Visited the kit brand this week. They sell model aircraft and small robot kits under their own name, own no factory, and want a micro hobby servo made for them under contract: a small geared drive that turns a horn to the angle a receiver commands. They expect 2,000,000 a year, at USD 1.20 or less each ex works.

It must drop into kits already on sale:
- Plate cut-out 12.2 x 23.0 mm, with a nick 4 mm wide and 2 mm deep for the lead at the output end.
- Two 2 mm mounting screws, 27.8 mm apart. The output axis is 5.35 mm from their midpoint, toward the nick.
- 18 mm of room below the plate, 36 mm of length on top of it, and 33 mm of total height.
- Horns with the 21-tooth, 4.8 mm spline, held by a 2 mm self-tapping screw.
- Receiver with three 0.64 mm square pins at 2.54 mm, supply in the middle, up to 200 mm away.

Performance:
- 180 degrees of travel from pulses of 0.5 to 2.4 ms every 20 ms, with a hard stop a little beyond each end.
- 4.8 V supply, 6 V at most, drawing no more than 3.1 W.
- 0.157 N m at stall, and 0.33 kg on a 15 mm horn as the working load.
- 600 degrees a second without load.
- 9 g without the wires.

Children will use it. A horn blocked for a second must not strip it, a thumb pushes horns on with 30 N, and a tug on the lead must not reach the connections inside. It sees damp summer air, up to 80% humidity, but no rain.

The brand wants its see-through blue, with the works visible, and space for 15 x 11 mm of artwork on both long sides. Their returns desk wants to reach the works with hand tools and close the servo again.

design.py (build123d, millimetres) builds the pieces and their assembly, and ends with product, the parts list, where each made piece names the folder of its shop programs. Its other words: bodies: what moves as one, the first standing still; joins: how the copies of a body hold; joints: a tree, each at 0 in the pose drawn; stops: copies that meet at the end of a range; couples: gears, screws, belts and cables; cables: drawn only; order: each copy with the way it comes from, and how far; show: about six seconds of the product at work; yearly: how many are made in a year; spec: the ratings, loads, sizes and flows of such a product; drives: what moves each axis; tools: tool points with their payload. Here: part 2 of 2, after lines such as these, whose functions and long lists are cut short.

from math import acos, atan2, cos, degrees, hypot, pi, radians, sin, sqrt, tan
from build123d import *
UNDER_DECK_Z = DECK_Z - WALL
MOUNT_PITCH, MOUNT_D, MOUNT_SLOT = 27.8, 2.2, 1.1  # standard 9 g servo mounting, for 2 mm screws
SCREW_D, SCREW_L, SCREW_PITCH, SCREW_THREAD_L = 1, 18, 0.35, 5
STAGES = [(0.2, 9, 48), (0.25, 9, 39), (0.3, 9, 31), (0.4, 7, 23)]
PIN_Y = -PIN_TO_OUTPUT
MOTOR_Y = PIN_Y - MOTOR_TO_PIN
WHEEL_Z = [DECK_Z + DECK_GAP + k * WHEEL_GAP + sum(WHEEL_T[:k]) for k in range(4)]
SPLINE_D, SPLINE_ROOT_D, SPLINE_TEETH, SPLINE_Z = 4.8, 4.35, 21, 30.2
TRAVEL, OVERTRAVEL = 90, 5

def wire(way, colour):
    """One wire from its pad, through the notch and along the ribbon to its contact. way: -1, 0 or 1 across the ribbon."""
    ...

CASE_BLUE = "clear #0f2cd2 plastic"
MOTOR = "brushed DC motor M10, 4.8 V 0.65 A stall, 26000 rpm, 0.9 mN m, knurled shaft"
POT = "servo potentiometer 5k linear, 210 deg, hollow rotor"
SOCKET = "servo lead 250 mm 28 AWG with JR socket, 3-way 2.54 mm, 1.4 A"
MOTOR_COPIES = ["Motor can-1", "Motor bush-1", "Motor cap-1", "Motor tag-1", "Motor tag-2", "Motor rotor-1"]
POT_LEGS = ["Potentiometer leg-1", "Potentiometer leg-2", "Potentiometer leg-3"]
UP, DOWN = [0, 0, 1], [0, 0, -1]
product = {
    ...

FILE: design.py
    "pieces": {
        "Middle case": {"folder": "middle_case", "material": "ABS", "finish": CASE_BLUE},
        "Top cover": {"folder": "top_cover", "material": "ABS", "finish": CASE_BLUE},
        "Bottom cover": {"folder": "bottom_cover", "material": "ABS", "finish": CASE_BLUE},
        "Gear pin": {"folder": "gear_pin", "material": "stainless steel 420", "finish": "stainless steel"},
        # The two loaded gears are of acetal, which damp does not weaken; the second gear runs nylon on acetal.
        # Teeth, pin, stem and journal run in a plastic-safe grease, which is not listed
        "Motor pinion": {"folder": "motor_pinion", "material": "PA6", "finish": "white plastic"},
        "First gear": {"folder": "first_gear", "material": "PA6", "finish": "white plastic"},
        "Second gear": {"folder": "second_gear", "material": "PA6", "finish": "white plastic"},
        "Third gear": {"folder": "third_gear", "material": "acetal (POM)", "finish": "white plastic"},
        "Output gear": {"folder": "output_gear", "material": "acetal (POM)", "finish": "white plastic"},
        "Board": {"folder": "board", "material": "FR4", "finish": "green plastic"},
        "Label": {"folder": "label", "material": "PET", "finish": "#26262c plastic"},
        "Case screw": {"bought": "thread-forming screw for plastics 1 x 18, cross-recessed pan head", "material": "steel", "finish": "nickel", "grams": 0.12,
                       "threads": [{"male": True, "d": SCREW_D, "pitch": -SCREW_PITCH, "from": [0, 0, SCREW_THREAD_L - SCREW_L], "to": [0, 0, -SCREW_L]}]},
        "Motor can": {"bought": MOTOR, "material": "steel", "finish": "zinc steel", "grams": 3.6},
        "Motor bush": {"bought": MOTOR, "material": "brass", "finish": "brass", "grams": 0.06},
        "Motor cap": {"bought": MOTOR, "material": "PA6", "finish": "black plastic", "grams": 0.15},
        "Motor tag": {"bought": MOTOR, "material": "brass", "finish": "tin", "grams": 0.005},
        "Motor rotor": {"bought": MOTOR, "material": "steel", "finish": "steel", "grams": 0.09},
        "Potentiometer": {"bought": POT, "material": "PA6", "finish": "#5cb84a plastic", "grams": 0.35},
        "Potentiometer leg": {"bought": POT, "material": "brass", "finish": "tin", "grams": 0.02},
        "Potentiometer rotor": {"bought": POT, "material": "acetal (POM)", "finish": "black plastic", "grams": 0.15},
        "Socket": {"bought": SOCKET, "material": "PA6", "finish": "black plastic", "grams": 0.22},
        "Socket contact": {"bought": SOCKET, "material": "phosphor bronze", "finish": "tin", "grams": 0.06},
    },
    "bodies": {
        "case": ["Middle case-1"],
        "output": ["Output gear-1", "Potentiometer rotor-1"],
        "third gear": ["Third gear-1"],
        "second gear": ["Second gear-1"],
        "first gear": ["First gear-1"],
        "rotor": ["Motor rotor-1", "Motor pinion-1"],
    },
    "joins": [
        ["Gear pin-1", "Middle case-1", "press"],  # on its knurl, and shut in between two blind seats
        ["Motor pinion-1", "Motor rotor-1", "press"],  # on the knurl
        ["Potentiometer-1", "Middle case-1", "snap"],
        *[[copy, "Board-1", "solder"] for copy in ["Motor tag-1", "Motor tag-2", *POT_LEGS]],
        *[[label, part, "glue"] for label in ("Label-1", "Label-2") for part in ("Middle case-1", "Bottom cover-1")],
    ],
    # The controller uses 90 degrees each way; the stops stand 5 further on, inside the potentiometer's 105
    "joints": [
        {"name": "output", "type": "hinge", "on": "case", "moves": "output", "at": [0, 0, WHEEL_Z[3]], "axis": UP, "range": [-TRAVEL - OVERTRAVEL, TRAVEL + OVERTRAVEL]},
        {"name": "third gear", "type": "hinge", "on": "case", "moves": "third gear", "at": [0, PIN_Y, WHEEL_Z[2]], "axis": UP},
        {"name": "second gear", "type": "hinge", "on": "case", "moves": "second gear", "at": [0, 0, WHEEL_Z[1]], "axis": UP},
        {"name": "first gear", "type": "hinge", "on": "case", "moves": "first gear", "at": [0, PIN_Y, WHEEL_Z[0]], "axis": UP},
        {"name": "rotor", "type": "hinge", "on": "case", "moves": "rotor", "at": [0, MOTOR_Y, UNDER_DECK_Z], "axis": UP},
    ],
    "stops": [{"joint": "output", "at": side * (TRAVEL + OVERTRAVEL), "between": ["Output gear-1", "Top cover-1"]} for side in (-1, 1)],
    "couples": [
        {"follows": "third gear", "drive": "output", "ratio": -STAGES[3][2] / STAGES[3][1], "between": ["Third gear-1", "Output gear-1"]},
        {"follows": "second gear", "drive": "third gear", "ratio": -STAGES[2][2] / STAGES[2][1], "between": ["Second gear-1", "Third gear-1"]},
        {"follows": "first gear", "drive": "second gear", "ratio": -STAGES[1][2] / STAGES[1][1], "between": ["First gear-1", "Second gear-1"]},
        {"follows": "rotor", "drive": "first gear", "ratio": -STAGES[0][2] / STAGES[0][1], "between": ["Motor pinion-1", "First gear-1"]},
    ],
    # Stall: 0.62 A through lead and bridge give 0.85 mN m; x 261.6 x 0.71 efficiency = 0.157 N m.
    # The controller holds it to that at 6 V too, and halves it after a second: one tooth of the last stage then bears 54 MPa,
    # and the stem 41, or 63 with the force on a horn; acetal yields at 65. Speed without load: 26000 rpm / 261.6 = 596 deg/s, or about 500 with friction.
    "drives": [{"joint": "output", "by": ["Motor can-1", "Motor rotor-1"], "rated": 0.05, "peak": 0.157, "speed": 500, "brake": False}],
    # The payload hangs on a 15 mm horn (0.05 N m). No horn is fitted, so the tool point is the spline's tip
    "tools": [{"on": "Output gear-1", "at": [0, 0, SPLINE_Z], "payload_kg": 0.33}],
    # Supply: 4.8 V (6 V at most), 0.62 A at stall, from the receiver by the red and brown wires to J1.
    # Logic rail: from the supply through R3 and D1, capped by the Zener diode D2, under 10 mA, for the controller U1, U2's logic and the potentiometer.
    # Motor: bridge U2 (1.8 A), by the two tags soldered in the board. Potentiometer: input of U1, by its middle leg.
    # Command: the orange wire, through R1 to U1. There is no brake or stop button: the drive ends with the pulses.
    "cables": [wire(-1, "#ffb41e plastic"), wire(0, "#e63220 plastic"), wire(1, "#4a2018 plastic")],
    "order": [
        {"put": ["Middle case-1"]},
        {"put": ["Gear pin-1"], "from": UP, "travel": 5},
        # Potentiometer and motor go in one by one, each pushed on its own body until it meets the deck
        {"put": ["Potentiometer-1", *POT_LEGS, "Potentiometer rotor-1"], "from": DOWN, "travel": 16},
        {"group": "motor", "steps": [{"put": MOTOR_COPIES}, {"put": ["Motor pinion-1"], "from": UP, "travel": 5}]},
        {"put": ["@motor"], "from": DOWN, "travel": 16},
        {"put": ["First gear-1"], "from": UP, "travel": 12},
        {"put": ["Second gear-1"], "from": UP, "travel": 12},  # centred by the deck's boss
        {"put": ["Third gear-1"], "from": UP, "travel": 10},
        {"put": ["Output gear-1"], "from": UP, "travel": 16},  # a blade from below backs the potentiometer's rotor, and holds it at mid travel
        {"put": ["Top cover-1"], "from": UP, "travel": 17},
        # The lead comes with its socket crimped on, and is soldered to the programmed board beforehand
        {"put": ["Socket-1", "Socket contact-1", "Socket contact-2", "Socket contact-3"], "from": UP, "travel": 5},
        {"put": ["Board-1"], "from": DOWN, "travel": 5},  # over the motor's boss, tags and legs, which are soldered where they stand
        {"put": ["Bottom cover-1"], "from": DOWN, "travel": 8},
        {"put": ["Case screw-1", "Case screw-2"], "from": DOWN, "travel": 21},
        {"put": ["Label-1"], "from": [1, 0, 0], "travel": 5},
        {"put": ["Label-2"], "from": [-1, 0, 0], "travel": 5},
    ],
    "show": [
        {"move": {"output": TRAVEL}, "seconds": 1.2},
        {"move": {"output": -TRAVEL}, "seconds": 2.2},
        {"move": {"output": TRAVEL / 2}, "seconds": 1.6},
        {"move": {"output": 0}, "seconds": 1},
    ],
    "spec": {
        "size": [None, None, SPLINE_Z], "volts": 4.8, "watts": 3.1,
        "grams": 9,
        "mates": [["Top cover-1", f"holes {MOUNT_PITCH}"]],
        # Stall torque, and a thumb that pushes the horn on
        "loads": [{"joint": "output", "newton_metres": 0.157}, {"on": "Output gear-1", "newtons": 30, "way": DOWN, "at": [0, 0, SPLINE_Z]}],
    },
}
